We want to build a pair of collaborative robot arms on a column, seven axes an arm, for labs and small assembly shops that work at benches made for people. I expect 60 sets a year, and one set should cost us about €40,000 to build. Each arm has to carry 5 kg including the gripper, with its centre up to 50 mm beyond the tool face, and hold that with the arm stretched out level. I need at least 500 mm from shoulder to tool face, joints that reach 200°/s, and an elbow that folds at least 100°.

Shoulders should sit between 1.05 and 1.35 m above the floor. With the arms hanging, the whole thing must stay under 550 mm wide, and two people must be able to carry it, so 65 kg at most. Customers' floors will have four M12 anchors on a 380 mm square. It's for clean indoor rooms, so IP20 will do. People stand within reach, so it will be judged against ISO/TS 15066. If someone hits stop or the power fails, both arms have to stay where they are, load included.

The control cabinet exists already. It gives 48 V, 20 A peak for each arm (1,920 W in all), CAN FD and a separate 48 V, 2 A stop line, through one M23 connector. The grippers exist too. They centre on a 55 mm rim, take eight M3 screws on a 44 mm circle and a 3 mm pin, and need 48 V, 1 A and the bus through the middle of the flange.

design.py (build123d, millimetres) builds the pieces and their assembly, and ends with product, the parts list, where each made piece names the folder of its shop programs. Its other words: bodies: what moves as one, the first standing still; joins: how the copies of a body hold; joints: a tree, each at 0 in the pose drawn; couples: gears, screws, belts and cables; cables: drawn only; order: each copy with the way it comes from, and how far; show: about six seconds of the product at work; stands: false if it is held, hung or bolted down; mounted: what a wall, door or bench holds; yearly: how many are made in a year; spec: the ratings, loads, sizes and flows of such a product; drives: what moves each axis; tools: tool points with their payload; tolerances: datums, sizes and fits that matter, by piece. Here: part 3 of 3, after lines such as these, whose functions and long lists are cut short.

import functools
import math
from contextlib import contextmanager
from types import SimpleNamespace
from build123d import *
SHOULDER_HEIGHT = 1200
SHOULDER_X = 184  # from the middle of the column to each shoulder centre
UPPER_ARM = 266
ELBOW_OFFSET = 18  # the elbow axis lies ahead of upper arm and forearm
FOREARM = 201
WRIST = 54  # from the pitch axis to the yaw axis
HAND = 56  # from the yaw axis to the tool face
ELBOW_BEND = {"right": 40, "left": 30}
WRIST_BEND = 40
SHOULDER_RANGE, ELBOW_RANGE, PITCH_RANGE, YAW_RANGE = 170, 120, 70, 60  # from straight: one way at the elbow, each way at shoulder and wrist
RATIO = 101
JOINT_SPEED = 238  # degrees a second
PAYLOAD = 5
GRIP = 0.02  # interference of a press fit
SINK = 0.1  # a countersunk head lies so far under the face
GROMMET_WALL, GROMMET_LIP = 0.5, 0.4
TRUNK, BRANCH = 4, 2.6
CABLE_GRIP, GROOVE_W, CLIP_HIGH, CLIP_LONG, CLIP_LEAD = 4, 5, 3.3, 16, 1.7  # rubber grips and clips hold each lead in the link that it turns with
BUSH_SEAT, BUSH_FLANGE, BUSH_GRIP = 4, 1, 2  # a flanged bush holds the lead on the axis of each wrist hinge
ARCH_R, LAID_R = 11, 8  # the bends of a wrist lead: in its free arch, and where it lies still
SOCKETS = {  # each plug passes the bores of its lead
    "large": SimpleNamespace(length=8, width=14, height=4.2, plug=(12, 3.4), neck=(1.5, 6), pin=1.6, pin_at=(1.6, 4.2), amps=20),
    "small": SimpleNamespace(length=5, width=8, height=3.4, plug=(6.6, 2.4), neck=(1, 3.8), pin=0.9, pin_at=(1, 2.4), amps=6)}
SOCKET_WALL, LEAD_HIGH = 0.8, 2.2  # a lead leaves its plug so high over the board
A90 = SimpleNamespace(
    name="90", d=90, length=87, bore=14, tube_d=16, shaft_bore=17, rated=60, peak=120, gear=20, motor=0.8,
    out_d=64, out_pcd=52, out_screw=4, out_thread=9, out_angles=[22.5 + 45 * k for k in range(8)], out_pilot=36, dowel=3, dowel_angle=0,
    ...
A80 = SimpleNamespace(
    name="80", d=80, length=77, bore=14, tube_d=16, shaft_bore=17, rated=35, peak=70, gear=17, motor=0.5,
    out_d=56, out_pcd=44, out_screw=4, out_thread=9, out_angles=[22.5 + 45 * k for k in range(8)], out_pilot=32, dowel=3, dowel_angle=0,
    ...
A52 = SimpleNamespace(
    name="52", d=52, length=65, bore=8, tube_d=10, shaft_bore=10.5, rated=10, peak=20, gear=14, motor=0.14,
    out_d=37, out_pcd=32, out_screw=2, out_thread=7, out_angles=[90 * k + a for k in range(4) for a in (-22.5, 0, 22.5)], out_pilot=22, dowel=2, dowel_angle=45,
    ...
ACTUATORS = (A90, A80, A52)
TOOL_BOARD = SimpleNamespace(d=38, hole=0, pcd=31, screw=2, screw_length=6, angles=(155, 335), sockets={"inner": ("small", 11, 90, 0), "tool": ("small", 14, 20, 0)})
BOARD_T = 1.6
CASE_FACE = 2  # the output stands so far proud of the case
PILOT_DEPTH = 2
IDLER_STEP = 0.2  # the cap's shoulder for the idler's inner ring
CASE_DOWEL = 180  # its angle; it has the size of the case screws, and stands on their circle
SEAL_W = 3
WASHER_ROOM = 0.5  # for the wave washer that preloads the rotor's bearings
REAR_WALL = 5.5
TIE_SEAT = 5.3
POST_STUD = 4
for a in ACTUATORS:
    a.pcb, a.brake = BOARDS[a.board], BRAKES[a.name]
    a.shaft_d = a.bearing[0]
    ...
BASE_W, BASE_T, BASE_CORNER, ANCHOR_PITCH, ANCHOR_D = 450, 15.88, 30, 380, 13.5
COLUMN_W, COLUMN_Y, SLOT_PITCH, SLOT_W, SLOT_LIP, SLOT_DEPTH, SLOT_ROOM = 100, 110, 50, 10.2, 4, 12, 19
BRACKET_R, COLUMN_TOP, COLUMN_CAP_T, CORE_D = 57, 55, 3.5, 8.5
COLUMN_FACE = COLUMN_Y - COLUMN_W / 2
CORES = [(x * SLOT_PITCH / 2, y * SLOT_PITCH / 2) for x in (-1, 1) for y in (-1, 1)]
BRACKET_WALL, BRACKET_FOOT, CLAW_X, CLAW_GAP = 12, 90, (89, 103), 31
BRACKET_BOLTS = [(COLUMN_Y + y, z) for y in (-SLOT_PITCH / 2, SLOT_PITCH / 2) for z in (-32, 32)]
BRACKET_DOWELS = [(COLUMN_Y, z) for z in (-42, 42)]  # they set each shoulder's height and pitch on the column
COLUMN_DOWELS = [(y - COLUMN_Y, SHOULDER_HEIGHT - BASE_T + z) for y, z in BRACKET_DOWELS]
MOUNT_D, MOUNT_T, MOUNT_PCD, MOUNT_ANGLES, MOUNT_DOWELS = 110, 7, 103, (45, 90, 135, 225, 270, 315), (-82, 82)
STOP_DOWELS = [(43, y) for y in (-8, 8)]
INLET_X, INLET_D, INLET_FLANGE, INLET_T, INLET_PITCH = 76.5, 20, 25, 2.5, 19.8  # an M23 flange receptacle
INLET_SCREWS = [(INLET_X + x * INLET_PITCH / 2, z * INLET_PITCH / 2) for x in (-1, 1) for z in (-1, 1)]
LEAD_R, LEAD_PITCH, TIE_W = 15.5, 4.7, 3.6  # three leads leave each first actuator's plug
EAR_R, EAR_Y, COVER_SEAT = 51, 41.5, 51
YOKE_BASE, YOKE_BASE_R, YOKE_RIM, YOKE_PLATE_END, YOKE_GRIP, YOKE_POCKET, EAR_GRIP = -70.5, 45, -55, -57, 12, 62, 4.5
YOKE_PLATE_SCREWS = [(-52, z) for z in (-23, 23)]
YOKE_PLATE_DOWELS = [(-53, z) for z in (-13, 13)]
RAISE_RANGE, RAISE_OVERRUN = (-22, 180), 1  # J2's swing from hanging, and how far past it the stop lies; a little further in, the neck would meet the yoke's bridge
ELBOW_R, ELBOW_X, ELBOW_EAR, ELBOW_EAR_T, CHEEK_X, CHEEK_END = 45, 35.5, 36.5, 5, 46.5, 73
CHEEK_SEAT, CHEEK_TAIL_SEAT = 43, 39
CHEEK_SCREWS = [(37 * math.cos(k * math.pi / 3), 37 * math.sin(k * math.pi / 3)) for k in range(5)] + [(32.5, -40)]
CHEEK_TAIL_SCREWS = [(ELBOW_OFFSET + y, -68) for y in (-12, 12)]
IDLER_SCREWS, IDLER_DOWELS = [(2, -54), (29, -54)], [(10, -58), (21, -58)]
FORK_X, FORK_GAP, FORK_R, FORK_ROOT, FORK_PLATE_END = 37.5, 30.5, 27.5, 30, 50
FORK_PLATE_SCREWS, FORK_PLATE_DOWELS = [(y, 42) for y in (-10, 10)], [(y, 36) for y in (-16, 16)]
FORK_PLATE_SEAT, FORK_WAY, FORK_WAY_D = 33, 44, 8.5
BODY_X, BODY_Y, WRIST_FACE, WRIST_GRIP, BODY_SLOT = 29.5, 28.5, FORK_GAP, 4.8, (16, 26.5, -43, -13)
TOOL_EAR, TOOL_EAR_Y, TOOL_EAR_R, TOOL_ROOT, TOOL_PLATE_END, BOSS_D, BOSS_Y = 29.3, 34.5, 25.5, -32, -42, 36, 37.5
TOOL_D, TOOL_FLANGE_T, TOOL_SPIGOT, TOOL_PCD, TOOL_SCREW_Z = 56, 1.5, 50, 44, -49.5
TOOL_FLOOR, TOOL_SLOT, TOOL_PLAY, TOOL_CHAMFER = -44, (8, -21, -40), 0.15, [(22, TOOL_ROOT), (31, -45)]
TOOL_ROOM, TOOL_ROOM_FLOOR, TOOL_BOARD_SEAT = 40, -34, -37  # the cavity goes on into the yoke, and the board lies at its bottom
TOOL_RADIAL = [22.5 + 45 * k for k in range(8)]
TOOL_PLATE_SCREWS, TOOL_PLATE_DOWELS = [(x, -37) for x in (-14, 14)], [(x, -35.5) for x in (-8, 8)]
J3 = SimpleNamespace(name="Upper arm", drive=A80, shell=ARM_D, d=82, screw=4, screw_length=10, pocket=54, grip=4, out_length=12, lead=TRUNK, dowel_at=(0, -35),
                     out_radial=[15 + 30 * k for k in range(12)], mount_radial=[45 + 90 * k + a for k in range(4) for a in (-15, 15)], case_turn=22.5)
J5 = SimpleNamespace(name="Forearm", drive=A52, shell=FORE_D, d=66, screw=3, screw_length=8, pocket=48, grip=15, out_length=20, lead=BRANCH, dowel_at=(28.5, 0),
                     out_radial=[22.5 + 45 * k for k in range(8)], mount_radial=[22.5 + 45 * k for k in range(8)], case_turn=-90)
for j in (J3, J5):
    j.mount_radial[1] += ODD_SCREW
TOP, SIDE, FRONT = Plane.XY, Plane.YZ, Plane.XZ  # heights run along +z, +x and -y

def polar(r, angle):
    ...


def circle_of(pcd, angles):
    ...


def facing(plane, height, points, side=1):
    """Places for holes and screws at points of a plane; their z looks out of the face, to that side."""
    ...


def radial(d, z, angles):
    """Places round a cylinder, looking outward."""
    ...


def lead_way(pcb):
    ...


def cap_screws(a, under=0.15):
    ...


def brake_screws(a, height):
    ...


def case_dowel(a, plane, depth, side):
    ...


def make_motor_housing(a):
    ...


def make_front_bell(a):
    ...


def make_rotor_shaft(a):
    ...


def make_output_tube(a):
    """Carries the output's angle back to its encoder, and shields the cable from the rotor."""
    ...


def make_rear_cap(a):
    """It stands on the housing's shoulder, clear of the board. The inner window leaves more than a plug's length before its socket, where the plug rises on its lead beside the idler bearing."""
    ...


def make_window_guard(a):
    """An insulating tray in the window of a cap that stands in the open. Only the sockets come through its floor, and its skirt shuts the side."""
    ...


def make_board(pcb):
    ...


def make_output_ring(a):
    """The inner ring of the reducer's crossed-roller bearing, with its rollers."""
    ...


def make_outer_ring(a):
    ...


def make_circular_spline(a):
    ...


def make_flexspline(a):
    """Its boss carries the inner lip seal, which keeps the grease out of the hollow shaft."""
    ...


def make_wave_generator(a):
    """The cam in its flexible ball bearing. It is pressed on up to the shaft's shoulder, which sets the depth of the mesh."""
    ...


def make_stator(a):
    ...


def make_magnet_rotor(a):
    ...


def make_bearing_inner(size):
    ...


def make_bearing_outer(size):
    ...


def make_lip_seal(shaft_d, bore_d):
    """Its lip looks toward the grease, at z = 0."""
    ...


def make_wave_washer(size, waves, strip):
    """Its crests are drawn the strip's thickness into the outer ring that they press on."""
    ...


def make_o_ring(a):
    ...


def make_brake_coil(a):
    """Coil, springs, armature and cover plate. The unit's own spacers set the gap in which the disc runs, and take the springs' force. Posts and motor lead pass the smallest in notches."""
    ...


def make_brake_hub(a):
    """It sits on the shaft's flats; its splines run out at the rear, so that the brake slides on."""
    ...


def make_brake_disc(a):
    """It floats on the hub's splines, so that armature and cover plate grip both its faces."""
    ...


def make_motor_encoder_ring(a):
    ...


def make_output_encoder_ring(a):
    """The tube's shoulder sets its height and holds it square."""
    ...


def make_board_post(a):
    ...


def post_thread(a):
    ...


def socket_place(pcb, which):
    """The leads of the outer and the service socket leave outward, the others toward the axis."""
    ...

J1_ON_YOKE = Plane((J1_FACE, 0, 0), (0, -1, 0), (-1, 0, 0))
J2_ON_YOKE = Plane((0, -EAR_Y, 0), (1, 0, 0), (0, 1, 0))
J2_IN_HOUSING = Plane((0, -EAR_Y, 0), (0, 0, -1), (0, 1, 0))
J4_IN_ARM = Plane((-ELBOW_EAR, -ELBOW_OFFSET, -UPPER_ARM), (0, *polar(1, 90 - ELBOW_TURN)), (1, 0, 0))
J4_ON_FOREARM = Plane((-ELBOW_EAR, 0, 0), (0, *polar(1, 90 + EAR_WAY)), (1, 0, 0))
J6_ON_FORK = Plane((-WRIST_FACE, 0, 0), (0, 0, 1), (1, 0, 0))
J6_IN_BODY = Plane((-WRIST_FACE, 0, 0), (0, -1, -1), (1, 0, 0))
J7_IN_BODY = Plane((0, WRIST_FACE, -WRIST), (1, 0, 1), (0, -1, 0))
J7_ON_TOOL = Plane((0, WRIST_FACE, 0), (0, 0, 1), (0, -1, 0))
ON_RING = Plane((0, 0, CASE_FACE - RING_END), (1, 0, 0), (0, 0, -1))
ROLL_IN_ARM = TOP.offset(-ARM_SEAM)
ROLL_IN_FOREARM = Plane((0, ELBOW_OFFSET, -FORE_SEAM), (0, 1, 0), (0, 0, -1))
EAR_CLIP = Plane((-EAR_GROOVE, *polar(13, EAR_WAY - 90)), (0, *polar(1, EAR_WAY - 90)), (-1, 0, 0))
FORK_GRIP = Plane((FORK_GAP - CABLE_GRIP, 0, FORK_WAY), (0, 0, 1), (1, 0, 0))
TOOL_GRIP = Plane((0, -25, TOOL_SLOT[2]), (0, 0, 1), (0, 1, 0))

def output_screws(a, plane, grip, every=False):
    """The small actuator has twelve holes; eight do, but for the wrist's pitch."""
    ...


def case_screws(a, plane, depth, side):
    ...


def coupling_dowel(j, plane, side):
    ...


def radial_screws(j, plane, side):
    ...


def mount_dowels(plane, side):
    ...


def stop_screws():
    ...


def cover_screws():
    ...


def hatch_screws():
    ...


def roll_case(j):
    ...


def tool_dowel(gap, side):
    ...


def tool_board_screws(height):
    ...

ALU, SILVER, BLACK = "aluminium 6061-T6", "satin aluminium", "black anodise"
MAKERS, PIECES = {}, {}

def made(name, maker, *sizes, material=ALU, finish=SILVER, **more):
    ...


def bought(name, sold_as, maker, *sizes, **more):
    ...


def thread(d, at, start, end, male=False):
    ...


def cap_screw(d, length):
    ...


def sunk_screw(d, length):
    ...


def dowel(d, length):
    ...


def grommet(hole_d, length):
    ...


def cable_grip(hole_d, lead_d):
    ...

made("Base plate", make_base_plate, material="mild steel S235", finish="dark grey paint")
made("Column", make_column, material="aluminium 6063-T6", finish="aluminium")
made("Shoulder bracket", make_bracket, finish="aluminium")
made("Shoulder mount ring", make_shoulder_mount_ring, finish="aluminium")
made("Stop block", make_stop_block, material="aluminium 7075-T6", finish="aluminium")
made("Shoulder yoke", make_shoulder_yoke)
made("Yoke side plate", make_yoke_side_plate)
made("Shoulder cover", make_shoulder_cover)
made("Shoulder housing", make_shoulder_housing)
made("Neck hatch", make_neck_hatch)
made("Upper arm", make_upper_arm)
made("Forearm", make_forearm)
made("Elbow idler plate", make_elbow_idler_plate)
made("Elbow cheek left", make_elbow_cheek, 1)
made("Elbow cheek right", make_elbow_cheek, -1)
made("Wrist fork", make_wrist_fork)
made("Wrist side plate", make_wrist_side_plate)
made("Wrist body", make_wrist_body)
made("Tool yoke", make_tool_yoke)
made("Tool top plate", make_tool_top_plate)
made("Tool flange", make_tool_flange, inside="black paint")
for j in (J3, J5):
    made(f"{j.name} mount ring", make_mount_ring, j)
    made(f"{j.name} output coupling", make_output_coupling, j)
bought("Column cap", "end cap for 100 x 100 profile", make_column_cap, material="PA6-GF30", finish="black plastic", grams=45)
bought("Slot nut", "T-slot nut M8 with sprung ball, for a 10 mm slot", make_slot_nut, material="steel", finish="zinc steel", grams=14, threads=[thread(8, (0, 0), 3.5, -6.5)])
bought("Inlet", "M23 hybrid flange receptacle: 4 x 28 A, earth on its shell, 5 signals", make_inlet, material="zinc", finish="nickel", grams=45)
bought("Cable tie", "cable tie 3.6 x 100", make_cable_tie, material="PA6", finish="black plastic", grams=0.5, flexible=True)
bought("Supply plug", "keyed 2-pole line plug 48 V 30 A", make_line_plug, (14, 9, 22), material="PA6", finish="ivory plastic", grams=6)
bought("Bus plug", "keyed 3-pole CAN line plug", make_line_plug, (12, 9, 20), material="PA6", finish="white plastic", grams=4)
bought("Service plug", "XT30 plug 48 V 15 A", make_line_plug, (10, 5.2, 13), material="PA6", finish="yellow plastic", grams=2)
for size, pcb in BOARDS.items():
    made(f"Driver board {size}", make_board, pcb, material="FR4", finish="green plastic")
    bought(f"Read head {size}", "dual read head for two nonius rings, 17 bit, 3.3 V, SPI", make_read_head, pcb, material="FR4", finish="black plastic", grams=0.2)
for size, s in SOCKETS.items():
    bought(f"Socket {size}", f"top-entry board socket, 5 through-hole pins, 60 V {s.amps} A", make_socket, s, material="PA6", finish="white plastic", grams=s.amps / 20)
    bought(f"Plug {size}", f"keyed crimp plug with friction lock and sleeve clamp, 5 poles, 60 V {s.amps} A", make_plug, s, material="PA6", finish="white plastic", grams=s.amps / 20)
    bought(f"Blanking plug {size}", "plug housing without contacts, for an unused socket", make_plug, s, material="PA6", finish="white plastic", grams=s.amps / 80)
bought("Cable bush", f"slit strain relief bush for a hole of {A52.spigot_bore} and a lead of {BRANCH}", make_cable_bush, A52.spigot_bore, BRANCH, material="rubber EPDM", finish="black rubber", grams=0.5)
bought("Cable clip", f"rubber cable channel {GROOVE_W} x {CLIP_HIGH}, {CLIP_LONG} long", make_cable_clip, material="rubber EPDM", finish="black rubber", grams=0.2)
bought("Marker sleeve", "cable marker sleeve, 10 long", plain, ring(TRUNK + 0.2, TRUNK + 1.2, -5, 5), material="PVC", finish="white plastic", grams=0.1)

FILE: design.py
for a in ACTUATORS:
    n, g, steel = a.name, a.grams, dict(material="bearing steel 100Cr6", finish="steel")
    made(f"Motor housing {n}", make_motor_housing, a, finish=BLACK)
    made(f"Front bell {n}", make_front_bell, a, finish="aluminium")
    made(f"Rotor shaft {n}", make_rotor_shaft, a, material="alloy steel 42CrMo4", finish="steel")
    made(f"Output tube {n}", make_output_tube, a, finish="aluminium")
    made(f"Rear cap {n}", make_rear_cap, a, finish=BLACK)
    reducer = f"strain wave reducer size {a.gear} ratio {RATIO}, hollow, with crossed-roller bearing"
    bought(f"Crossed-roller inner ring {n}", reducer, make_output_ring, a, grams=g["inner"], **steel,
           threads=[thread(a.out_screw, at, 0, a.out_thread) for at in circle_of(a.out_pcd, a.out_angles)])
    bought(f"Crossed-roller outer ring {n}", reducer, make_outer_ring, a, grams=g["outer"], **steel)
    bought(f"Circular spline {n}", reducer, make_circular_spline, a, grams=g["spline"], material="ductile iron", finish="blackened steel")
    bought(f"Flexspline {n}", reducer, make_flexspline, a, grams=g["cup"], material="alloy steel 42CrMo4", finish="steel")
    bought(f"Wave generator {n}", reducer, make_wave_generator, a, grams=g["wave"], **steel)
    motor = f"frameless brushless motor {a.stator_d} x {a.stack}, 48 V 4000 rpm, {a.motor} N m, with a thermistor in its winding"
    bought(f"Motor stator {n}", motor, make_stator, a, grams=g["stator"], material="steel", finish="copper")
    bought(f"Motor rotor {n}", motor, make_magnet_rotor, a, grams=g["rotor"], material="steel", finish="nickel")
    bought(f"O-ring {n}", f"ORING {a.bell_d + 2}x1", make_o_ring, a, material="rubber NBR", finish="black rubber")
    for name, size in ((f"Lip seal {n}", (a.shaft_d, a.seal_d)), (f"Bell seal {a.bell_seal[0]}", a.bell_seal)):
        bought(name, "shaft seal {} x {} x {}".format(*size, SEAL_W), make_lip_seal, *size, material="rubber FKM", finish="brown rubber", grams=1)
    bought(f"Wave washer {a.bearing_name}", f"wave spring washer for a {a.bearing[1]} bore, free height 1.2, {a.bearing[0]} N at {WASHER_ROOM}", make_wave_washer, a.bearing, *a.washer,
           material="spring steel", finish="blackened steel", grams=0.1, flexible=True)
    # The rings' poles are 1.28 wide, so that each one's field has died away before the other's reader.
    bought(f"Motor encoder ring {n}", "magnetic nonius encoder ring on hub, 17 bit, rotor", make_motor_encoder_ring, a, material="steel", finish="blackened steel", grams=a.shaft_d // 2)
    bought(f"Output encoder ring {n}", "magnetic nonius encoder ring on hub, 17 bit, output", make_output_encoder_ring, a, material="steel", finish="blackened steel", grams=round(a.tube_d / 8, 1))
    height = a.board_at - a.wall_end
    bought(f"Board post {n}", f"hexagon standoff M{a.pcb.screw} x {height:g}, male and female", make_board_post, a, material="brass", finish="brass", grams=round(0.02 * a.pcb.post * (height + 1), 1),
           threads=[thread(a.pcb.screw, (0, 0), 0, -POST_STUD, male=True), thread(a.pcb.screw, (0, 0), height, height - post_thread(a))])
    for size, number in ((a.bearing, a.bearing_name), (a.front, a.front_name), (a.idler, a.idler_name)):
        for part, maker in (("inner", make_bearing_inner), ("outer", make_bearing_outer)):
            bought(f"Bearing {number} {part} ring", "ball bearing {} 2RS, {} x {} x {}".format(number, *size), maker, size, grams=round(size[0] / 7, 1), **steel)
    brake = f"spring-applied brake 48 V {a.brake.watts} W, {a.brake.torque} N m"
    for part, maker, finish, grams in zip(("coil", "disc", "hub"), (make_brake_coil, make_brake_disc, make_brake_hub), ("zinc steel", "steel", "steel"), a.brake.grams):
        bought(f"Brake {part} {n}", brake, maker, a, material="steel", finish=finish, grams=grams)
made("Window guard", make_window_guard, A90, material="PA12", finish="black plastic")
made("Tool board", make_board, TOOL_BOARD, material="FR4", finish="black plastic")

# ================================================================ putting it together
PLACES, BODIES, JOINS, JOINTS, COUPLES, DRIVES, TOOLS, CABLES, STEPS = {}, {"stand": []}, [], [], [], [], [], [], [[]]


def numbers(vector):
    return [round(v, 4) + 0.0 for v in Vector(vector)]


def point(place, *local):
    return numbers((place * Pos(*local)).position)


def heading(place, *local):
    return numbers(Vector(point(place, *local)) - place.position)


def copy(piece, place, body):
    PLACES.setdefault(piece, []).append(place)
    BODIES.setdefault(body, []).append(name := f"{piece}-{len(PLACES[piece])}")
    return name


def step(names, way, travel):
    STEPS[-1].append({"put": names, "from": numbers(way), "travel": travel})


def put(piece, place, body, way=(0, 0, 1), travel=100, **held):
    """One copy in one step; press= or glue= names what holds it."""
    step([name := copy(piece, place, body)], way, travel)
    JOINS.extend([name, other, how] for how, other in held.items())
    return name


def screw_in(piece, frame, places, body):
    """Screws that share a direction go in together."""
    ways = {}
    for place in places:
        ways.setdefault(tuple(round(v, 3) + 0.0 for v in heading(frame * place, 0, 0, 1)), []).append(copy(piece, frame * place, body))
    for way, names in ways.items():
        step(names, way, int(piece.rpartition("x")[2]) + 30)

def pin(d, length, frame, places, depth, body, into, how="press"):
    for place in places:
        put(dowel(d, length), frame * place * Pos(0, 0, -depth), body, heading(frame * place, 0, 0, 1), length + 5, **{how: into})


@contextmanager
def aside(name, way, travel):
    """What is built on the bench and brought in as one."""
    STEPS.append([])
    yield
    steps = STEPS.pop()
    STEPS[-1].append({"group": name, "steps": steps})
    step([f"@{name}"], way, travel)


def bearing(number, place, outer_body, inner_body, way, journal):
    """It is pressed onto its journal by the inner ring."""
    outer, inner = copy(f"Bearing {number} outer ring", place, outer_body), copy(f"Bearing {number} inner ring", place, inner_body)
    step([outer, inner], way, 45)
    JOINS.append([inner, journal, "press"])
    return outer


def cable(d, finish, *stations):
    """Stations are (body, frame, point, direction)."""
    CABLES.append({"d": d, "finish": finish, "through": [[body, point(frame, *at), numbers(Vector(heading(frame, *way)).normalized())] for body, frame, at, way in stations]})


def actuator(a, axis, case, case_body, out, out_body, guarded=False, idler=False):
    """Builds one actuator; case and out are the frames of its case and its output. One that no link covers is guarded; a hinge's cap gets its idler bearing before it goes on."""
    n, pcb, rotor_body = a.name, a.pcb, f"{axis} rotor"
    front, rear = heading(case, 0, 0, -1), heading(case, 0, 0, 1)
    housing = put(f"Motor housing {n}", case, case_body, rear)
    put(grommet(pcb.lead_d + 2 * GROMMET_WALL, REAR_WALL), case * Pos(*lead_way(pcb), a.wall_at), case_body, rear, 15, press=housing)
    put(f"Wave washer {a.bearing_name}", case * Pos(0, 0, a.wall_at + a.bearing[2]), case_body, front, 45)
    stator = put(f"Motor stator {n}", case, case_body, front, 45, glue=housing)
    with aside(f"{axis} shaft", front, 70):
        shaft = put(f"Rotor shaft {n}", case, rotor_body, front)
        rotor = put(f"Motor rotor {n}", case, rotor_body, rear, 50, glue=shaft)
        bearing(a.bearing_name, case * Pos(0, 0, a.wall_at), case_body, rotor_body, rear, shaft)
        front_ring = bearing(a.front_name, case * Pos(0, 0, a.bell_at + SEAL_W), case_body, rotor_body, front, shaft)
    with aside(f"{axis} bell", front, 30):
        bell = put(f"Front bell {n}", case, case_body, front, press=housing, glue=front_ring)
        put(f"Bell seal {a.bell_seal[0]}", case * Pos(0, 0, a.seal_at), case_body, front, 10, press=bell)
    wave = put(f"Wave generator {n}", case, rotor_body, front, 20, press=shaft)
    with aside(f"{axis} reducer", front, 30):
        output, cup = copy(f"Crossed-roller inner ring {n}", out, out_body), copy(f"Flexspline {n}", out, out_body)
        step([race := copy(f"Crossed-roller outer ring {n}", case, case_body), copy(f"Circular spline {n}", case, case_body), output, cup], front, 30)
        put(f"Lip seal {n}", out * Pos(0, 0, a.race_end + SEAL_W - 1) * Rot(180, 0, 0), out_body, rear, 20, press=cup)
        put(f"O-ring {n}", case * Pos(0, 0, a.gear_end - 0.4), case_body, rear, 10)
    screw_in(cap_screw(a.case_screw, a.tie_length), case, facing(TOP, TIE_SEAT, circle_of(a.case_pcd, a.tie_angles), -1), case_body)
    # Tube and dowel slide into the output ring and are set with retaining compound, so that no press bears on its rollers.
    tube = put(f"Output tube {n}", out, out_body, front, a.length, glue=output)
    pin(a.dowel, 2 * a.dowel + 2, out, facing(TOP, 0, [polar(a.out_pcd / 2, a.dowel_angle)], -1), a.dowel + 2, out_body, output, "glue")
    posts = circle_of(pcb.pcd, pcb.angles)
    step([copy(f"Board post {n}", case * Pos(*at, a.wall_end), case_body) for at in posts], rear, 25)
    put(f"Brake hub {n}", case, rotor_body, rear, 25, glue=shaft)
    step([copy(f"Brake coil {n}", case, case_body), copy(f"Brake disc {n}", case, rotor_body)], rear, 25)
    screw_in(cap_screw(a.brake.screw, a.brake.screw_length), case, brake_screws(a, a.brake.seat), case_body)
    put(f"Motor encoder ring {n}", case, rotor_body, rear, 15, glue=shaft)
    put(f"Output encoder ring {n}", out, out_body, rear, 10, glue=tube)
    with aside(f"{axis} driver", rear, 20):
        board = put(f"Driver board {a.board}", case * Pos(0, 0, a.board_at), case_body, rear)
        put(f"Read head {a.board}", case * Rot(0, 0, pcb.head[1]) * Pos(pcb.head[0], 0, a.board_at), case_body, front, 10, solder=board)
        sockets = {which: put(f"Socket {size}", case * Pos(0, 0, a.board_top) * socket_place(pcb, which), case_body, rear, 10, solder=board) for which, (size, *_) in pcb.sockets.items()}
    screw_in(cap_screw(pcb.screw, pcb.screw_length), case, facing(TOP, a.board_top, posts), case_body)
    if guarded:
        with aside(f"{axis} cap", rear, 35):
            cap = put(f"Rear cap {n}", case, case_body, rear)
            put("Window guard", case, case_body, front, 35, glue=cap)
        for which in ("service", "wrist"):
            put(f"Blanking plug {pcb.sockets[which][0]}", case * Pos(0, 0, a.board_top) * socket_place(pcb, which), case_body, rear, 12, press=sockets[which])
    elif idler:
        with aside(f"{axis} cap", rear, 35):
            cap = put(f"Rear cap {n}", case, case_body, rear)
            bearing(a.idler_name, case * Pos(0, 0, a.cap_end + IDLER_STEP), out_body, case_body, rear, cap)
    else:
        cap = put(f"Rear cap {n}", case, case_body, rear, 35)
    screw_in(sunk_screw(2, 6), case, cap_screws(a), case_body)
    cable(pcb.lead_d, "red plastic", *[(case_body, case, (*lead_way(pcb), z), (0, 0, 1)) for z in (a.wall_at - 1, a.board_at)])
    r, angle = pcb.brake_at
    from_rim, from_face = ((*polar(a.brake.d / 2, angle), a.wall_end + 4), (*polar(1, angle), 0)), ((*polar(r, angle), a.wall_end + a.brake.length), (0, 0, 1))
    cable(1, "blue plastic", (case_body, case, *(from_rim if r > a.brake.d / 2 else from_face)), (case_body, case, (*polar(r, angle), a.board_at), (0, 0, 1)))
    return SimpleNamespace(a=a, axis=axis, case=case, case_body=case_body, out=out, out_body=out_body, stator=stator, rotor=rotor, wave=wave, cup=cup,
                           housing=housing, race=race, cap=cap, sockets=sockets)


def dowel_case(drive, in_barrel=False):
    """The dowel that clocks an actuator: behind its flange in a barrel, else in its face."""
    a = drive.a
    places = case_dowel(a, TOP, a.flange_end, 1) if in_barrel else case_dowel(a, TOP, CASE_FACE, -1)
    pin(a.case_screw, 2 * a.dowel + 2, drive.case, places, a.dowel + 2, drive.case_body, drive.housing if in_barrel else drive.race)


def socket_frame(drive, which):
    return drive.case * Pos(0, 0, drive.a.board_top) * socket_place(drive.a.pcb, which)


def plug_in(drive):
    """The outer plug is pressed home through the cap's open window."""
    place = socket_frame(drive, "outer")
    put(f"Plug {drive.a.board}", place, drive.case_body, heading(place, 0, 0, 1), 12, press=drive.sockets["outer"])


def thread_in(drive, which="inner", from_rear=False):
    """A plug comes on its lead along the bore and out under the cap's roof, rises before its socket, and is pressed home from above."""
    size, r, _, _ = drive.a.pcb.sockets[which]
    s, place = SOCKETS[size], socket_frame(drive, which)
    lift, over = s.height - LEAD_HIGH + s.plug[1] / 2 + 0.1, s.length - SOCKET_WALL + 0.1
    moves = [(0, 0, lift), (over, 0, 0), (0, 0, -lift), (r - over, 0, 0), (0, 0, 25 if from_rear else -drive.a.length - 25)]
    STEPS[-1].append({"put": [plug := copy(f"Plug {size}", place, drive.case_body)], "path": [heading(place, *move) for move in moves]})
    JOINS.append([plug, drive.sockets[which], "press"])


def joint(drive, parent, way, low, high):
    a, child = drive.a, drive.out_body if parent == drive.case_body else drive.case_body
    hinge = {"type": "hinge", "at": point(drive.case, 0, 0, a.race_end / 2), "axis": numbers(way)}
    JOINTS.append({"name": drive.axis, "on": parent, "moves": child, "range": [low, high], **hinge})
    JOINTS.append({"name": f"{drive.axis} motor", "on": drive.case_body, "moves": f"{drive.axis} rotor", **hinge, "at": point(drive.case, 0, 0, a.stack_at)})
    COUPLES.append({"follows": f"{drive.axis} motor", "drive": drive.axis, "ratio": -RATIO if parent == drive.case_body else RATIO, "between": [drive.wave, drive.cup], "unit": True})
    DRIVES.append({"joint": drive.axis, "by": [drive.stator, drive.rotor], "rated": a.rated, "peak": a.peak, "speed": JOINT_SPEED, "brake": True})


def barrel_drive(a, axis, case, case_body, out, out_body):
    """An actuator that slides into a barrel from the front, and is screwed to the flange inside."""
    with aside(f"{axis} actuator", heading(case, 0, 0, -1), a.length + 10):
        drive = actuator(a, axis, case, case_body, out, out_body, idler=True)
        dowel_case(drive, in_barrel=True)
    screw_in(cap_screw(a.case_screw, a.case_length), case, case_screws(a, TOP, a.case_seat, -1), case_body)
    return drive


def roll_drive(j, axis, seam, case_body, out_body):
    """An actuator between its mount ring and output coupling, screwed radially into its shell."""
    a, case, out, up = j.drive, seam * roll_case(j).location, seam * ON_RING.location, heading(seam, 0, 0, 1)
    with aside(f"{axis} unit", up, a.length + 25):
        drive = actuator(a, axis, case, case_body, out, out_body)
        dowel_case(drive)
        put(f"{j.name} mount ring", seam, case_body, up, 20)
        screw_in(cap_screw(a.case_screw, a.rear_length), case, case_screws(a, TOP, a.flange_end, 1), case_body)
        coupling = put(f"{j.name} output coupling", seam, out_body, up, 30)
        screw_in(cap_screw(a.out_screw, j.out_length), seam, output_screws(a, ON_RING, j.grip), out_body)
        plug_in(drive)
        thread_in(drive)
        put(cable_grip(a.bore + 2, j.lead), out * Pos(0, 0, -j.grip), out_body, up, 25, press=coupling)
    screw_in(sunk_screw(j.screw, j.screw_length), seam, radial_screws(j, TOP, -1), case_body)
    return drive


def idler_plate(piece, frame, drive):
    """The plate that closes a hinge. It slides over the bearing on the actuator's cap, and comes off again to reach the plugs."""
    a, rear = drive.a, heading(drive.case, 0, 0, 1)
    plug_in(drive)
    if a is A52:  # the wrist's leads come through the plate and the cap, whose bush keeps the hinge's motion from the plug
        thread_in(drive, from_rear=True)
        put("Cable bush", drive.case * Pos(0, 0, a.length), drive.case_body, rear, 15, press=drive.cap)
    put(piece, frame, drive.out_body, rear, 30)


def tool_socket_frame(frame, which="inner"):
    return frame * Pos(0, 0, TOOL_BOARD_SEAT - BOARD_T) * socket_place(TOOL_BOARD, which) * Rot(180, 0, 0)


def tool_end(name, frame, body):
    """The board lies at the bottom of the cavity, with only its two sockets to the front: one for the lead from J7, one for the tool. Then the flange goes on."""
    front = heading(frame, 0, 0, -1)
    with aside(name, front, 30):
        board = put("Tool board", frame * Pos(0, 0, TOOL_BOARD_SEAT - BOARD_T), body, front)
        sockets = {which: put("Socket small", tool_socket_frame(frame, which), body, front, 10, solder=board) for which in TOOL_BOARD.sockets}
    screw_in(cap_screw(TOOL_BOARD.screw, TOOL_BOARD.screw_length), frame, tool_board_screws(BOARD_T), body)
    for piece, which in (("Plug small", "inner"), ("Blanking plug small", "tool")):
        put(piece, tool_socket_frame(frame, which), body, front, 25, press=sockets[which])
    return put("Tool flange", frame, body, front, 25)


def arm(hand, side):
    """One arm, from its bracket to its tool flange. The right arm hangs at -x."""
    yoke, shoulder, upper, fore, fork, wrist, tool = (f"{hand} {link}" for link in ("yoke", "shoulder", "upper arm", "forearm", "wrist fork", "wrist", "hand"))
    centre, flip, outward = Pos(side * SHOULDER_X, 0, SHOULDER_HEIGHT), Rot(0, 90 - 90 * side, 0), (side, 0, 0)
    at_bracket, at_yoke, at_housing = Pos(0, 0, SHOULDER_HEIGHT) * flip, centre * flip, centre * Rot(0, 0, 90 - 90 * side)
    at_fore = centre * Pos(0, -ELBOW_OFFSET, -UPPER_ARM) * Rot(-ELBOW_BEND[hand], 0, 0)
    at_fork = at_fore * Pos(0, ELBOW_OFFSET, -FOREARM)
    at_wrist = at_fork * Rot(-WRIST_BEND, 0, 0)
    at_tool = at_wrist * Pos(0, 0, -WRIST)

    step([copy("Slot nut", at_bracket * place * Rot(0, 0, 90), "stand") for place in facing(SIDE, COLUMN_W / 2 - SLOT_LIP, BRACKET_BOLTS)], (0, 0, 1), 110)
    at = at_yoke * J1_ON_YOKE.location
    with aside(f"{hand} bracket group", outward, 100):
        bracket = put("Shoulder bracket", at_bracket, "stand", outward)
        pin(6, 16, at_bracket, facing(SIDE, COLUMN_W / 2, BRACKET_DOWELS, -1), BRACKET_WALL, "stand", bracket)
        with aside(f"{hand} J1 unit", outward, 100):
            j1 = actuator(A90, f"{hand} J1", at, "stand", at, yoke, guarded=True)
            dowel_case(j1)
            with aside(f"{hand} mount ring", outward, 20):
                mount = put("Shoulder mount ring", at, "stand", outward)
                pin(3, 8, at, mount_dowels(TOP, 1), 4, "stand", mount)
                pin(5, 10, at, facing(TOP, CASE_FACE - MOUNT_T, STOP_DOWELS, -1), MOUNT_T, "stand", mount)
            screw_in(cap_screw(3, A90.rear_length), at, case_screws(A90, TOP, A90.flange_end, 1), "stand")
            put("Stop block", at, "stand", outward, 20)
            screw_in(sunk_screw(4, 10), at, stop_screws(), "stand")
        screw_in(cap_screw(4, 20), at, facing(TOP, CASE_FACE - MOUNT_T, circle_of(MOUNT_PCD, MOUNT_ANGLES), -1), "stand")
    screw_in(cap_screw(8, 22), at_bracket, facing(SIDE, COLUMN_W / 2 + BRACKET_WALL, BRACKET_BOLTS), "stand")
    with aside(f"{hand} yoke group", outward, 30):
        link = put("Shoulder yoke", at_yoke, yoke, outward)
        pin(3, 8, at_yoke, facing(FRONT, -EAR_Y, YOKE_PLATE_DOWELS, -1), 4, yoke, link)
    screw_in(cap_screw(4, 20), at_yoke, output_screws(A90, J1_ON_YOKE, YOKE_GRIP), yoke)
    plug_in(j1)
    thread_in(j1)
    put(cable_grip(A90.way_d, TRUNK), j1.out * Pos(0, 0, 2 - YOKE_GRIP), yoke, outward, 30, press=link)

    with aside(f"{hand} shoulder group", (0, 1, 0), 110):
        pin(3, 8, centre, coupling_dowel(J3, ROLL_IN_ARM, -1), 4, shoulder, put("Shoulder housing", at_housing, shoulder))
        j2 = barrel_drive(A90, f"{hand} J2", centre * J2_IN_HOUSING.location, shoulder, at_yoke * J2_ON_YOKE.location, yoke)
    screw_in(cap_screw(4, 12), at_yoke, output_screws(A90, J2_ON_YOKE, EAR_GRIP), yoke)
    thread_in(j2)
    put(cable_grip(A90.way_d, TRUNK), j2.out * Pos(0, 0, PILOT_DEPTH - CABLE_GRIP), yoke, (0, -1, 0), 30, press=link)

    at = centre * ROLL_IN_ARM.location
    with aside(f"{hand} upper arm group", (0, 0, -1), 30):
        put("Upper arm", centre, upper)
        j3 = roll_drive(J3, f"{hand} J3", at, upper, shoulder)
        j4 = barrel_drive(A80, f"{hand} J4", centre * J4_IN_ARM.location, upper, at_fore * J4_ON_FOREARM.location, fore)
    screw_in(sunk_screw(J3.screw, J3.screw_length), at, radial_screws(J3, TOP, 1), shoulder)
    idler_plate("Yoke side plate", at_yoke, j2)
    screw_in(cap_screw(3, 10), at_yoke, facing(FRONT, -EAR_Y - 3.5, YOKE_PLATE_SCREWS, -1), yoke)

    at = at_fore * ROLL_IN_FOREARM.location
    with aside(f"{hand} forearm group", (-1, 0, 0), 90):
        link = put("Forearm", at_fore, fore)
        pin(3, 8, at_fore, facing(SIDE, ELBOW_EAR, IDLER_DOWELS), 4, fore, link)
        j5 = roll_drive(J5, f"{hand} J5", at, fore, fork)
    screw_in(sunk_screw(4, 12), at_fore, output_screws(A80, J4_ON_FOREARM, ELBOW_EAR_T - SINK), fore)
    thread_in(j4, "wrist")
    put("Cable clip", at_fore * EAR_CLIP.location, fore, (-1, 0, 0), 15, glue=link)
    idler_plate("Elbow idler plate", at_fore, j4)
    screw_in(sunk_screw(3, 12), at_fore, facing(SIDE, ELBOW_EAR + ELBOW_EAR_T - SINK, IDLER_SCREWS), fore)

    with aside(f"{hand} fork group", heading(at, 0, 0, 1), 30):
        link = put("Wrist fork", at_fork, fork)
        pin(3, 8, at, coupling_dowel(J5, TOP, -1), 4, fork, link)
        pin(2.5, 6, at_fork, facing(SIDE, FORK_GAP, FORK_PLATE_DOWELS), 3, fork, link)
    screw_in(sunk_screw(J5.screw, J5.screw_length), at, radial_screws(J5, TOP, 1), fork)
    with aside(f"{hand} wrist group", (1, 0, 0), 80):
        put("Wrist body", at_wrist, wrist)
        j6 = barrel_drive(A52, f"{hand} J6", at_wrist * J6_IN_BODY.location, wrist, at_fork * J6_ON_FORK.location, fork)
        j7 = barrel_drive(A52, f"{hand} J7", at_wrist * J7_IN_BODY.location, wrist, at_tool * J7_ON_TOOL.location, tool)
    screw_in(cap_screw(2, 10), at_fork, output_screws(A52, J6_ON_FORK, WRIST_GRIP, every=True), fork)
    idler_plate("Wrist side plate", at_fork, j6)
    screw_in(cap_screw(2.5, 8), at_fork, facing(SIDE, FORK_PLATE_SEAT, FORK_PLATE_SCREWS), fork)
    put(cable_grip(FORK_WAY_D, BRANCH), at_fork * FORK_GRIP.location, fork, (1, 0, 0), 15, press=link)  # once the lead's spare length is stowed in the fork

    with aside(f"{hand} hand group", heading(at_tool, 0, 1, 0), 75):
        link = put("Tool yoke", at_tool, tool)
        pin(2.5, 6, at_tool, tool_dowel(0.3, -1), 3, tool, link)
        pin(2.5, 6, at_tool, facing(FRONT, TOOL_EAR, TOOL_PLATE_DOWELS), 3, tool, link)
    screw_in(cap_screw(2, 10), at_tool, output_screws(A52, J7_ON_TOOL, WRIST_GRIP), tool)
    idler_plate("Tool top plate", at_tool, j7)
    screw_in(sunk_screw(2.5, 8), at_tool, facing(FRONT, TOOL_EAR + 3.7, TOOL_PLATE_SCREWS), tool)
    flange = tool_end(f"{hand} tool board group", at_tool, tool)
    screw_in(sunk_screw(2.5, 8), at_tool, radial(TOOL_D + 0.4, TOOL_SCREW_Z, TOOL_RADIAL), tool)
    put(cable_grip(TOOL_SLOT[0], BRANCH), at_tool * TOOL_GRIP.location, tool, heading(at_tool, 0, -1, 0), 20, glue=link)

    for at in (at_yoke, at_yoke * Rot(180, 0, 0)):
        put("Shoulder cover", at, yoke, heading(at, 0, -1, 0), 25)
        screw_in(cap_screw(2.5, 12), at, cover_screws(), yoke)
    put("Neck hatch", at_housing, shoulder, outward, 25)
    screw_in(cap_screw(2.5, 8), at_housing, hatch_screws()[::2], shoulder)
    screw_in(cap_screw(2.5, 5), at_housing, hatch_screws()[1::2], shoulder)
    for piece, way in (("Elbow cheek left", 1), ("Elbow cheek right", -1)):
        put(piece, at_fore, fore, (way, 0, 0), 20)
        screw_in(cap_screw(2.5, 6), at_fore, facing(SIDE, way * CHEEK_SEAT, CHEEK_SCREWS, way), fore)
        screw_in(cap_screw(2.5, 8), at_fore, facing(SIDE, way * CHEEK_TAIL_SEAT, CHEEK_TAIL_SCREWS, way), fore)

    joint(j1, "stand", (-1, 0, 0), -SHOULDER_RANGE, SHOULDER_RANGE)
    joint(j2, yoke, (0, -side, 0), *RAISE_RANGE)
    joint(j3, shoulder, (0, 0, -side), -170, 170)
    joint(j4, upper, (-1, 0, 0), -ELBOW_BEND[hand], ELBOW_RANGE - ELBOW_BEND[hand])
    joint(j5, fore, heading(at_fore, 0, 0, -side), -170, 170)
    joint(j6, fork, (-1, 0, 0), -PITCH_RANGE - WRIST_BEND, PITCH_RANGE - WRIST_BEND)
    joint(j7, wrist, heading(at_wrist, 0, -side, 0), -YAW_RANGE, YAW_RANGE)
    TOOLS.append({"on": flange, "at": point(at_tool, 0, 0, -HAND), "payload_kg": PAYLOAD})
    harness(j1, j2, j3, j4, j5, j6, j7, centre, at_yoke, at_fore, at_fork, at_wrist, at_tool)
    return j1


def at_socket(drive, which, sense, beyond=0, drop=0):
    """The mouth of one of an actuator's sockets; sense is 1 where the cable leaves and -1 where it arrives. With a drop, it has turned down the bore."""
    mouth = SOCKETS[drive.a.pcb.sockets[which][0]].length / 2
    return drive.case_body, socket_frame(drive, which), (mouth + beyond + drop, 0, LEAD_HIGH - drop), (0, 0, -sense) if drop else (sense, 0, 0)


def through_bore(drive, d, sense, grip, which="inner"):
    """From a socket down the bore and through the grip that ends at that depth, where the cable has turned with the output; reversed for sense -1."""
    size, r, _, _ = drive.a.pcb.sockets[which]
    run = r - SOCKETS[size].length / 2 - drive.a.pcb.hole / 2 - 1.5
    stations = [at_socket(drive, which, sense), at_socket(drive, which, sense, run), at_socket(drive, which, sense, run, 3 * d + 0.1),
                *[(drive.out_body, drive.out, (0, 0, z), (0, 0, -sense)) for z in (grip + CABLE_GRIP, grip + 0.6)]]
    return stations[::sense]


def through_bush(drive, sense):
    """From the inner socket round a bend that never moves, and out of the cap's bush along the axis; reversed for sense -1."""
    a = drive.a
    size, r, _, _ = a.pcb.sockets["inner"]
    stations = [at_socket(drive, "inner", sense), at_socket(drive, "inner", sense, r - SOCKETS[size].length / 2 - LAID_R),
                *[(drive.case_body, drive.case, (0, 0, z), (0, 0, sense)) for z in (a.board_top + LEAD_HIGH + LAID_R, a.length + BUSH_FLANGE)]]
    return stations[::sense]


def through_clip(body, frame, clip):
    return [(body, frame * clip.location, (x, 0, CLIP_LEAD), (1, 0, 0)) for x in (0, CLIP_LONG)]


def harness(j1, j2, j3, j4, j5, j6, j7, centre, at_yoke, at_fore, at_fork, at_wrist, at_tool):
    """From driver to driver, through each hollow joint."""
    yoke, shoulder, upper, fore, fork, wrist, tool = j1.out_body, j2.case_body, j3.case_body, j5.case_body, j5.out_body, j6.case_body, j7.out_body
    cable(TRUNK, "black rubber", *through_bore(j1, TRUNK, 1, 2 - YOKE_GRIP),
          (yoke, at_yoke, (-52, -17, 0), (0, -1, 0)), (yoke, at_yoke, (-52, -41, 0), (0, -1, 0)), (yoke, at_yoke, (-38, -54.5, 0), (1, 0, 0)),
          (yoke, at_yoke, (-12.1, -55, 0), (1, 0, 0)), *through_bore(j2, TRUNK, -1, PILOT_DEPTH - CABLE_GRIP))
    cable(TRUNK, "black rubber", at_socket(j2, "outer", 1), (shoulder, centre, (0, 37.3, -29), (0, 0, -1)), (shoulder, centre, (0, 25, -41.2), (0, -1, 0)),
          (shoulder, centre, (0, 12.8, -53.4), (0, 0, -1)), (shoulder, j3.out, (0, 0, -12), (0, 0, 1)), *through_bore(j3, TRUNK, -1, -J3.grip))
    cable(TRUNK, "black rubber", at_socket(j3, "outer", 1), (upper, j3.case, (33.1, 0, A80.board_top + LEAD_HIGH + 12.1), (0, 0, 1)), (upper, j3.case, (26, 0, 93), (-0.9, 0, 1)),
          (upper, centre, (21, -1, -217), (0.05, 0, -1)), (upper, j4.case, (37, 0, 64), (-1, 0, 1.1)), (upper, j4.case, (28, 0, 69), (-1, 0, 0.1)), at_socket(j4, "outer", -1))
    cable(BRANCH, "black rubber", *through_bore(j4, BRANCH, 1, 5.4, "wrist"), *through_clip(fore, at_fore, EAR_CLIP), (fore, at_fore * EAR_CLIP.location, (33, 0, 1.5), (1, 0, 0)),
          (fore, at_fore, (-33, 16.4, -54), (1, 0.15, -0.55)), (fore, at_fore, (-25, 17.6, -59), (1, 0.1, -0.8)), at_socket(j5, "outer", -1))
    crown = A52.length + BUSH_FLANGE + ARCH_R - WRIST_FACE
    loop = [((0, LAID_R, FORK_WAY + 6), (0, 1, -0.2)), ((-LAID_R, 2 * LAID_R, FORK_WAY + 3.5), (-1, 0, -0.2)), ((-2 * LAID_R, LAID_R, FORK_WAY + 1), (0, -1, -0.15)), ((-LAID_R, 0, FORK_WAY), (1, 0, 0))]
    cable(BRANCH, "black rubber", *through_bore(j5, BRANCH, 1, -J5.grip), (fork, j5.out, (0, 0, -20), (0, 0, -1)), *[(fork, at_fork, *station) for station in loop],
          *[(fork, at_fork, (x, 0, FORK_WAY), (1, 0, 0)) for x in (FORK_GAP - CABLE_GRIP, crown - ARCH_R)],
          *[(fork, at_fork, (crown, 0, z), (0, 0, -1)) for z in (FORK_WAY - ARCH_R, ARCH_R)], *through_bush(j6, -1))
    cable(BRANCH, "black rubber", at_socket(j6, "outer", 1), (wrist, at_wrist, (22, -22, -27), (-0.4, -0.4, -1)), at_socket(j7, "outer", -1))
    cable(BRANCH, "black rubber", *through_bush(j7, 1), *[(tool, at_tool, (0, -crown, z), (0, 0, -1)) for z in (-ARCH_R, TOOL_SLOT[2] + crown + TOOL_GRIP.origin.Y)],
          *[(tool, at_tool * TOOL_GRIP.location, (0, 0, z), (0, 0, 1)) for z in (0, CABLE_GRIP)], (tool, tool_socket_frame(at_tool), (SOCKETS["small"].length / 2, 0, LEAD_HIGH), (-1, 0, 0)))


with aside("column", (0, 0, 1), 100):
    column = put("Column", Pos(0, COLUMN_Y, BASE_T), "stand")
    base = put("Base plate", Pos(0, COLUMN_Y, 0), "stand", (0, 0, -1), 30)
    screw_in(sunk_screw(10, 35), Pos(0, COLUMN_Y, 0), facing(TOP, 0.5, CORES, -1), "stand")
right, left = arm("right", -1), arm("left", 1)
# The controller's cable plugs into the inlet behind the right bracket. From there a feed hangs in a loop to each first actuator.
LEADS = Pos(0, 0, SHOULDER_HEIGHT)
at_inlet = LEADS * Plane((-INLET_X, COLUMN_FACE + BRACKET_WALL, 0), (1, 0, 0), (0, 1, 0)).location
put("Inlet", at_inlet, "stand", (0, 1, 0), 25)
screw_in(cap_screw(2.5, 8), at_inlet, facing(TOP, INLET_T, [(x - INLET_X, z) for x, z in INLET_SCREWS]), "stand")


def lead(d, finish, start, *points, end=(), marked=False):
    """A lead on the stand that runs smoothly through the points; start and end are lists of (point, direction). A marked one has a sleeve at its second point."""
    ends = [start[-1][0], *points, *(at for at, _ in end[:1] or [(points[-1], None)])]
    between = [(at, numbers(Vector(after) - Vector(before))) for before, at, after in zip(ends, points, ends[2:])]
    cable(d, finish, *[("stand", LEADS, at, way) for at, way in (*start, *between, *end)])
    if marked:
        on_lead("Marker sleeve", *between[1])


def from_inlet(x, z, rise):
    return [((x - INLET_X, COLUMN_FACE, z), (0, -1, rise))]


def from_plug(side, row, bend=0, lean=0):
    """Out of a first actuator's plug and through its cable tie; with a bend's radius, on round it and down, leaning so many degrees to the back."""
    face, z, (down, back) = CLAW_X[1] + CASE_FACE, row * LEAD_PITCH, polar(1, lean)
    plug, tie = face - A90.board_top - LEAD_HIGH - SOCKETS["large"].plug[1] / 2, face - A90.length
    turn = [((side * (tie - bend), bend * back - LEAD_R, z - bend * down), (0, back, -down))]
    return [((side * x, -LEAD_R, z), (-side, 0, 0)) for x in (plug, tie)] + turn * bool(bend)


def backward(stations):
    return [(at, numbers(-Vector(way))) for at, way in stations[::-1]]


def on_lead(piece, at, way):
    put(piece, LEADS * Plane(at, z_dir=way).location, "stand", Vector(way).normalized(), 40)
    return [(at, way)]


lead(5, "black rubber", from_inlet(3.5, -1, -0.8), (-73, 52, -24), (-74, 46, -61), (-72, 42, -94), (-56, 32, -128), (-32, 20, -152), (-11, 8, -158), (10, 2, -143), (19, 1, -112), (12, -2, -72),
     end=backward(from_plug(1, -1, 16, 15)))
lead(TRUNK, "black rubber", from_inlet(-2.5, -1, -0.8), (-79, 53, -24), (-79, 49, -61), (-78, 48, -101), (-70, 44, -128), (-48, 36, -149), (-24, 24, -158), (2, 12, -150), (10, 8, -112), (2, 4, -64),
     end=backward(from_plug(-1, -1, 13, 20)))
lead(3, "red plastic", from_plug(-1, 1), (0, -LEAD_R, 10), end=backward(from_plug(1, 1)))
# Three pigtails for service, and one for the earth, hang unplugged.
lead(TRUNK, "black rubber", from_plug(-1, 0, 16, -8), (0, -12, -55), (2, -9, -79), (6, -6, -104), (15, -5, -138), end=on_lead("Supply plug", (19, -5, -166), (0, 0, -1)), marked=True)
lead(TRUNK, "black rubber", from_plug(1, 0, 14, -25), (8, -21, -45), (13, -14, -80), (20, -14, -112), (24, -15, -145), end=on_lead("Bus plug", (25, -15, -172), (0, 0, -1)), marked=True)
lead(3, "red plastic", from_inlet(0, 4, 0.8), (-74, 53, 22), (-72, 50, 42), end=on_lead("Service plug", (-79, 49, 60), (-0.7, 0, 0.7)))
lead(1.5, "#c8c85a plastic", from_inlet(-6, -4, -0.8), (-83, 56, -22), (-84, 52, -70), (-80, 50, -112), (-50, 26, -150), (-22, 0, -145), (-7, -8, -134), (10, -20, -131), (32, -22, -146),
     (40, -20, -176), (34, -16, -205))
for first in (right, left):
    STEPS[-1].append({"put": [tie := copy("Cable tie", first.case * Pos(0, 0, A90.cap_end + 0.4), "stand")], "in_place": "tied"})
    JOINS.append([tie, first.cap, "tie"])
put("Column cap", Pos(0, COLUMN_Y, SHOULDER_HEIGHT + COLUMN_TOP), "stand", (0, 0, 1), 20, press=column)


def copies(piece):
    shape = MAKERS[piece]()
    return [place * shape for place in PLACES[piece]]


if __name__ == "__main__":
    assembly = Compound(children=[
        *copies("Column"),  # Column
        *copies("Base plate"),  # Base plate
        *copies("Countersunk screw M10x35"),  # Countersunk screw M10x35
        *copies("Slot nut"),  # Slot nut
        *copies("Shoulder bracket"),  # Shoulder bracket
        *copies("Dowel 6x16"),  # Dowel 6x16
        *copies("Motor housing 90"),  # Motor housing 90
        *copies("Grommet 3.8x5.5"),  # Grommet 3.8x5.5
        *copies("Wave washer 6704"),  # Wave washer 6704
        *copies("Motor stator 90"),  # Motor stator 90
        *copies("Rotor shaft 90"),  # Rotor shaft 90
        *copies("Motor rotor 90"),  # Motor rotor 90
        *copies("Bearing 6704 outer ring"),  # Bearing 6704 outer ring
        *copies("Bearing 6704 inner ring"),  # Bearing 6704 inner ring

        *copies("Bearing 6705 outer ring"),  # Bearing 6705 outer ring
        *copies("Bearing 6705 inner ring"),  # Bearing 6705 inner ring
        *copies("Front bell 90"),  # Front bell 90
        *copies("Bell seal 24"),  # Bell seal 24
        *copies("Wave generator 90"),  # Wave generator 90
        *copies("Crossed-roller inner ring 90"),  # Crossed-roller inner ring 90
        *copies("Flexspline 90"),  # Flexspline 90
        *copies("Crossed-roller outer ring 90"),  # Crossed-roller outer ring 90
        *copies("Circular spline 90"),  # Circular spline 90
        *copies("Lip seal 90"),  # Lip seal 90
        *copies("O-ring 90"),  # O-ring 90
        *copies("Cap screw M3x25"),  # Cap screw M3x25
        *copies("Output tube 90"),  # Output tube 90
        *copies("Dowel 3x8"),  # Dowel 3x8
        *copies("Board post 90"),  # Board post 90
        *copies("Brake hub 90"),  # Brake hub 90
        *copies("Brake coil 90"),  # Brake coil 90
        *copies("Brake disc 90"),  # Brake disc 90
        *copies("Cap screw M2.5x12"),  # Cap screw M2.5x12
        *copies("Motor encoder ring 90"),  # Motor encoder ring 90
        *copies("Output encoder ring 90"),  # Output encoder ring 90
        *copies("Driver board large"),  # Driver board large
        *copies("Read head large"),  # Read head large
        *copies("Socket large"),  # Socket large
        *copies("Socket small"),  # Socket small
        *copies("Cap screw M2.5x6"),  # Cap screw M2.5x6
        *copies("Rear cap 90"),  # Rear cap 90
        *copies("Window guard"),  # Window guard
        *copies("Blanking plug large"),  # Blanking plug large
        *copies("Blanking plug small"),  # Blanking plug small
        *copies("Countersunk screw M2x6"),  # Countersunk screw M2x6
        *copies("Shoulder mount ring"),  # Shoulder mount ring
        *copies("Dowel 5x10"),  # Dowel 5x10
        *copies("Cap screw M3x40"),  # Cap screw M3x40
        *copies("Stop block"),  # Stop block
        *copies("Countersunk screw M4x10"),  # Countersunk screw M4x10
        *copies("Cap screw M4x20"),  # Cap screw M4x20
        *copies("Cap screw M8x22"),  # Cap screw M8x22
        *copies("Shoulder yoke"),  # Shoulder yoke
        *copies("Plug large"),  # Plug large
        *copies("Cable grip 19"),  # Cable grip 19
        *copies("Shoulder housing"),  # Shoulder housing
        *copies("Bearing 6803 outer ring"),  # Bearing 6803 outer ring
        *copies("Bearing 6803 inner ring"),  # Bearing 6803 inner ring
        *copies("Cap screw M4x12"),  # Cap screw M4x12
        *copies("Upper arm"),  # Upper arm
        *copies("Motor housing 80"),  # Motor housing 80
        *copies("Motor stator 80"),  # Motor stator 80
        *copies("Rotor shaft 80"),  # Rotor shaft 80
        *copies("Motor rotor 80"),  # Motor rotor 80
        *copies("Front bell 80"),  # Front bell 80
        *copies("Wave generator 80"),  # Wave generator 80
        *copies("Crossed-roller inner ring 80"),  # Crossed-roller inner ring 80
        *copies("Flexspline 80"),  # Flexspline 80
        *copies("Crossed-roller outer ring 80"),  # Crossed-roller outer ring 80
        *copies("Circular spline 80"),  # Circular spline 80
        *copies("Lip seal 80"),  # Lip seal 80
        *copies("O-ring 80"),  # O-ring 80
        *copies("Output tube 80"),  # Output tube 80
        *copies("Board post 80"),  # Board post 80
        *copies("Brake hub 80"),  # Brake hub 80
        *copies("Brake coil 80"),  # Brake coil 80
        *copies("Brake disc 80"),  # Brake disc 80
        *copies("Cap screw M2.5x10"),  # Cap screw M2.5x10
        *copies("Motor encoder ring 80"),  # Motor encoder ring 80
        *copies("Output encoder ring 80"),  # Output encoder ring 80
        *copies("Rear cap 80"),  # Rear cap 80
        *copies("Upper arm mount ring"),  # Upper arm mount ring
        *copies("Upper arm output coupling"),  # Upper arm output coupling
        *copies("Cable grip 16"),  # Cable grip 16
        *copies("Cap screw M3x35"),  # Cap screw M3x35
        *copies("Yoke side plate"),  # Yoke side plate
        *copies("Cap screw M3x10"),  # Cap screw M3x10
        *copies("Forearm"),  # Forearm
        *copies("Motor housing 52"),  # Motor housing 52
        *copies("Grommet 3x5.5"),  # Grommet 3x5.5
        *copies("Wave washer 6701"),  # Wave washer 6701
        *copies("Motor stator 52"),  # Motor stator 52
        *copies("Rotor shaft 52"),  # Rotor shaft 52
        *copies("Motor rotor 52"),  # Motor rotor 52
        *copies("Bearing 6701 outer ring"),  # Bearing 6701 outer ring
        *copies("Bearing 6701 inner ring"),  # Bearing 6701 inner ring
        *copies("Bearing 6702 outer ring"),  # Bearing 6702 outer ring
        *copies("Bearing 6702 inner ring"),  # Bearing 6702 inner ring
        *copies("Front bell 52"),  # Front bell 52
        *copies("Bell seal 14"),  # Bell seal 14
        *copies("Wave generator 52"),  # Wave generator 52
        *copies("Crossed-roller inner ring 52"),  # Crossed-roller inner ring 52
        *copies("Flexspline 52"),  # Flexspline 52
        *copies("Crossed-roller outer ring 52"),  # Crossed-roller outer ring 52
        *copies("Circular spline 52"),  # Circular spline 52
        *copies("Lip seal 52"),  # Lip seal 52
        *copies("O-ring 52"),  # O-ring 52
        *copies("Cap screw M2.5x20"),  # Cap screw M2.5x20
        *copies("Output tube 52"),  # Output tube 52
        *copies("Dowel 2x6"),  # Dowel 2x6
        *copies("Board post 52"),  # Board post 52
        *copies("Brake hub 52"),  # Brake hub 52
        *copies("Brake coil 52"),  # Brake coil 52
        *copies("Brake disc 52"),  # Brake disc 52
        *copies("Cap screw M2x8"),  # Cap screw M2x8
        *copies("Motor encoder ring 52"),  # Motor encoder ring 52
        *copies("Output encoder ring 52"),  # Output encoder ring 52
        *copies("Driver board small"),  # Driver board small
        *copies("Read head small"),  # Read head small
        *copies("Cap screw M2x4"),  # Cap screw M2x4
        *copies("Rear cap 52"),  # Rear cap 52
        *copies("Dowel 2.5x6"),  # Dowel 2.5x6
        *copies("Forearm mount ring"),  # Forearm mount ring
        *copies("Cap screw M2.5x30"),  # Cap screw M2.5x30
        *copies("Forearm output coupling"),  # Forearm output coupling
        *copies("Cap screw M2x20"),  # Cap screw M2x20
        *copies("Plug small"),  # Plug small
        *copies("Cable grip 10"),  # Cable grip 10
        *copies("Countersunk screw M3x8"),  # Countersunk screw M3x8
        *copies("Countersunk screw M4x12"),  # Countersunk screw M4x12
        *copies("Cable clip"),  # Cable clip
        *copies("Elbow idler plate"),  # Elbow idler plate
        *copies("Countersunk screw M3x12"),  # Countersunk screw M3x12
        *copies("Wrist fork"),  # Wrist fork
        *copies("Wrist body"),  # Wrist body
        *copies("Cap screw M2.5x25"),  # Cap screw M2.5x25
        *copies("Cap screw M2x10"),  # Cap screw M2x10
        *copies("Cable bush"),  # Cable bush
        *copies("Wrist side plate"),  # Wrist side plate
        *copies("Cap screw M2.5x8"),  # Cap screw M2.5x8
        *copies("Cable grip 8.5"),  # Cable grip 8.5
        *copies("Tool yoke"),  # Tool yoke
        *copies("Tool top plate"),  # Tool top plate
        *copies("Countersunk screw M2.5x8"),  # Countersunk screw M2.5x8
        *copies("Tool board"),  # Tool board
        *copies("Cap screw M2x6"),  # Cap screw M2x6
        *copies("Tool flange"),  # Tool flange
        *copies("Cable grip 8"),  # Cable grip 8
        *copies("Shoulder cover"),  # Shoulder cover
        *copies("Neck hatch"),  # Neck hatch
        *copies("Cap screw M2.5x5"),  # Cap screw M2.5x5
        *copies("Elbow cheek left"),  # Elbow cheek left
        *copies("Elbow cheek right"),  # Elbow cheek right
        *copies("Inlet"),  # Inlet
        *copies("Supply plug"),  # Supply plug
        *copies("Marker sleeve"),  # Marker sleeve
        *copies("Bus plug"),  # Bus plug
        *copies("Service plug"),  # Service plug
        *copies("Cable tie"),  # Cable tie
        *copies("Column cap"),  # Column cap
    ])

product = {
    "name": "Dual seven-axis collaborative robot arms on a column",
    "yearly": 60,
    "pieces": {name: PIECES[name] for name in PLACES},
    "bodies": BODIES,
    "joins": JOINS,  # glue is retaining compound between metals, and cyanoacrylate on rubber and nylon; every screw is set with thread locker
    "joints": JOINTS,
    "couples": COUPLES,
    # Each actuator's zero is stored on the bench, with its case and output dowels in a gauge; the dowels of the links carry it into the arm.
    # Each rating is the motor's continuous torque through its reducer at 70 to 75 per cent. The full payload, held level in a gripper with its centre
    # 50 mm beyond the flange, takes 8.3 of the 10 N m of J5 and J6. Each brake holds over one and a half times its joint's rating.
    "drives": DRIVES,
    "tools": TOOLS,
    # Supply: one rail of 48 V, 20 A peak, for each arm, and one stop line of 48 V, 2 A, for both. The controller holds their fuses and the braking clamp.
    # They come by the inlet, whose shell earths the stand. One feed goes to each J1 driver; the red link carries the stop line alone from one to the other.
    # Rail and stop line go on with the arm's own CAN FD pair from driver to driver: J1, J2 ... J7. The controller and J7 end the bus.
    # The thin leads beyond the elbow and their sockets lie behind the 6 A fuse on J4's driver: three drivers of 1.4 A, and 1.2 A for the tool.
    # The tool socket (48 V, 1 A and the bus) has an electronic fuse of its own on the tool board, so that a shorted tool leaves the wrist its rail.
    # The stop line alone feeds the brakes and the 12 V of the gates, and no motor can feed it back. The stop button has the arms brought to rest,
    # and its timed relay then cuts stop line and rails. With no help from a processor, the springs close the brakes of all fourteen joints.
    # A joint's brake closes too when its own rail sinks under 30 V or its watchdog resets the driver.
    # Each driver makes its own 3.3 V, reaches its motor and thermistor by the red lead and its brake by the blue lead,
    # and reads both encoder rings with the head on its underside. Each bundle of cores is drawn as one round cable
    "cables": CABLES,
    "order": STEPS[0],
    "show": [
        {"move": {"right J1": 35, "left J1": 35, "right J2": 30, "left J2": 30, "right J4": 10, "left J4": 20, "right J6": -40, "left J6": -40}, "seconds": 1.2},
        {"move": {"right J2": 8, "left J2": 8, "right J3": 20, "left J3": 20, "right J5": 90, "left J5": 90, "right J6": -20, "left J6": -20}, "seconds": 1.2},
        {"move": {"right J1": 60, "left J1": 60, "right J4": 40, "left J4": 50, "right J7": 40, "left J7": 40}, "seconds": 1.2},
        {"move": {"right J1": 45, "left J1": 45, "right J3": -15, "left J3": 45, "right J4": 10, "left J4": 20, "right J7": -30, "left J7": -30}, "seconds": 1.2},
        {"move": {f"{hand} J{k}": 0 for hand in ELBOW_BEND for k in range(1, 8)}, "seconds": 1.4}],
    "tolerances": {  # each bell and its bore make an H6/n6 fit, which also centres the reducer; the stand's dowel holes have close positions
        **{f"Motor housing {a.name}": {"features": [{"at": [a.bell_d / 2, 0, a.bell_at + SEAL_W], "size": "H6"}]} for a in ACTUATORS},
        **{f"Front bell {a.name}": {"features": [{"at": [(a.bell_d + GRIP) / 2, 0, a.bell_at + SEAL_W], "size": [0, GRIP]}]} for a in ACTUATORS},
        "Column": {"features": [{"at": [side * (COLUMN_W / 2 - 1), *at], "size": "H7", "position": 0.06} for side in (1, -1) for at in COLUMN_DOWELS]},
        "Shoulder bracket": {"features": [{"at": [COLUMN_W / 2 + 1, *at], "size": "H7", "position": 0.02} for at in BRACKET_DOWELS]},
        "Shoulder mount ring": {"features": [{"at": [*polar(A90.case_pcd / 2, CASE_DOWEL), 0], "size": "H7", "position": 0.02}]}},
    "stands": False,
    "mounted": [base],  # by four M12 floor anchors, without which loaded arms would tip it
    "spec": {"grams": 57000, "volts": 48, "watts": 1920, "ip": 20},
}
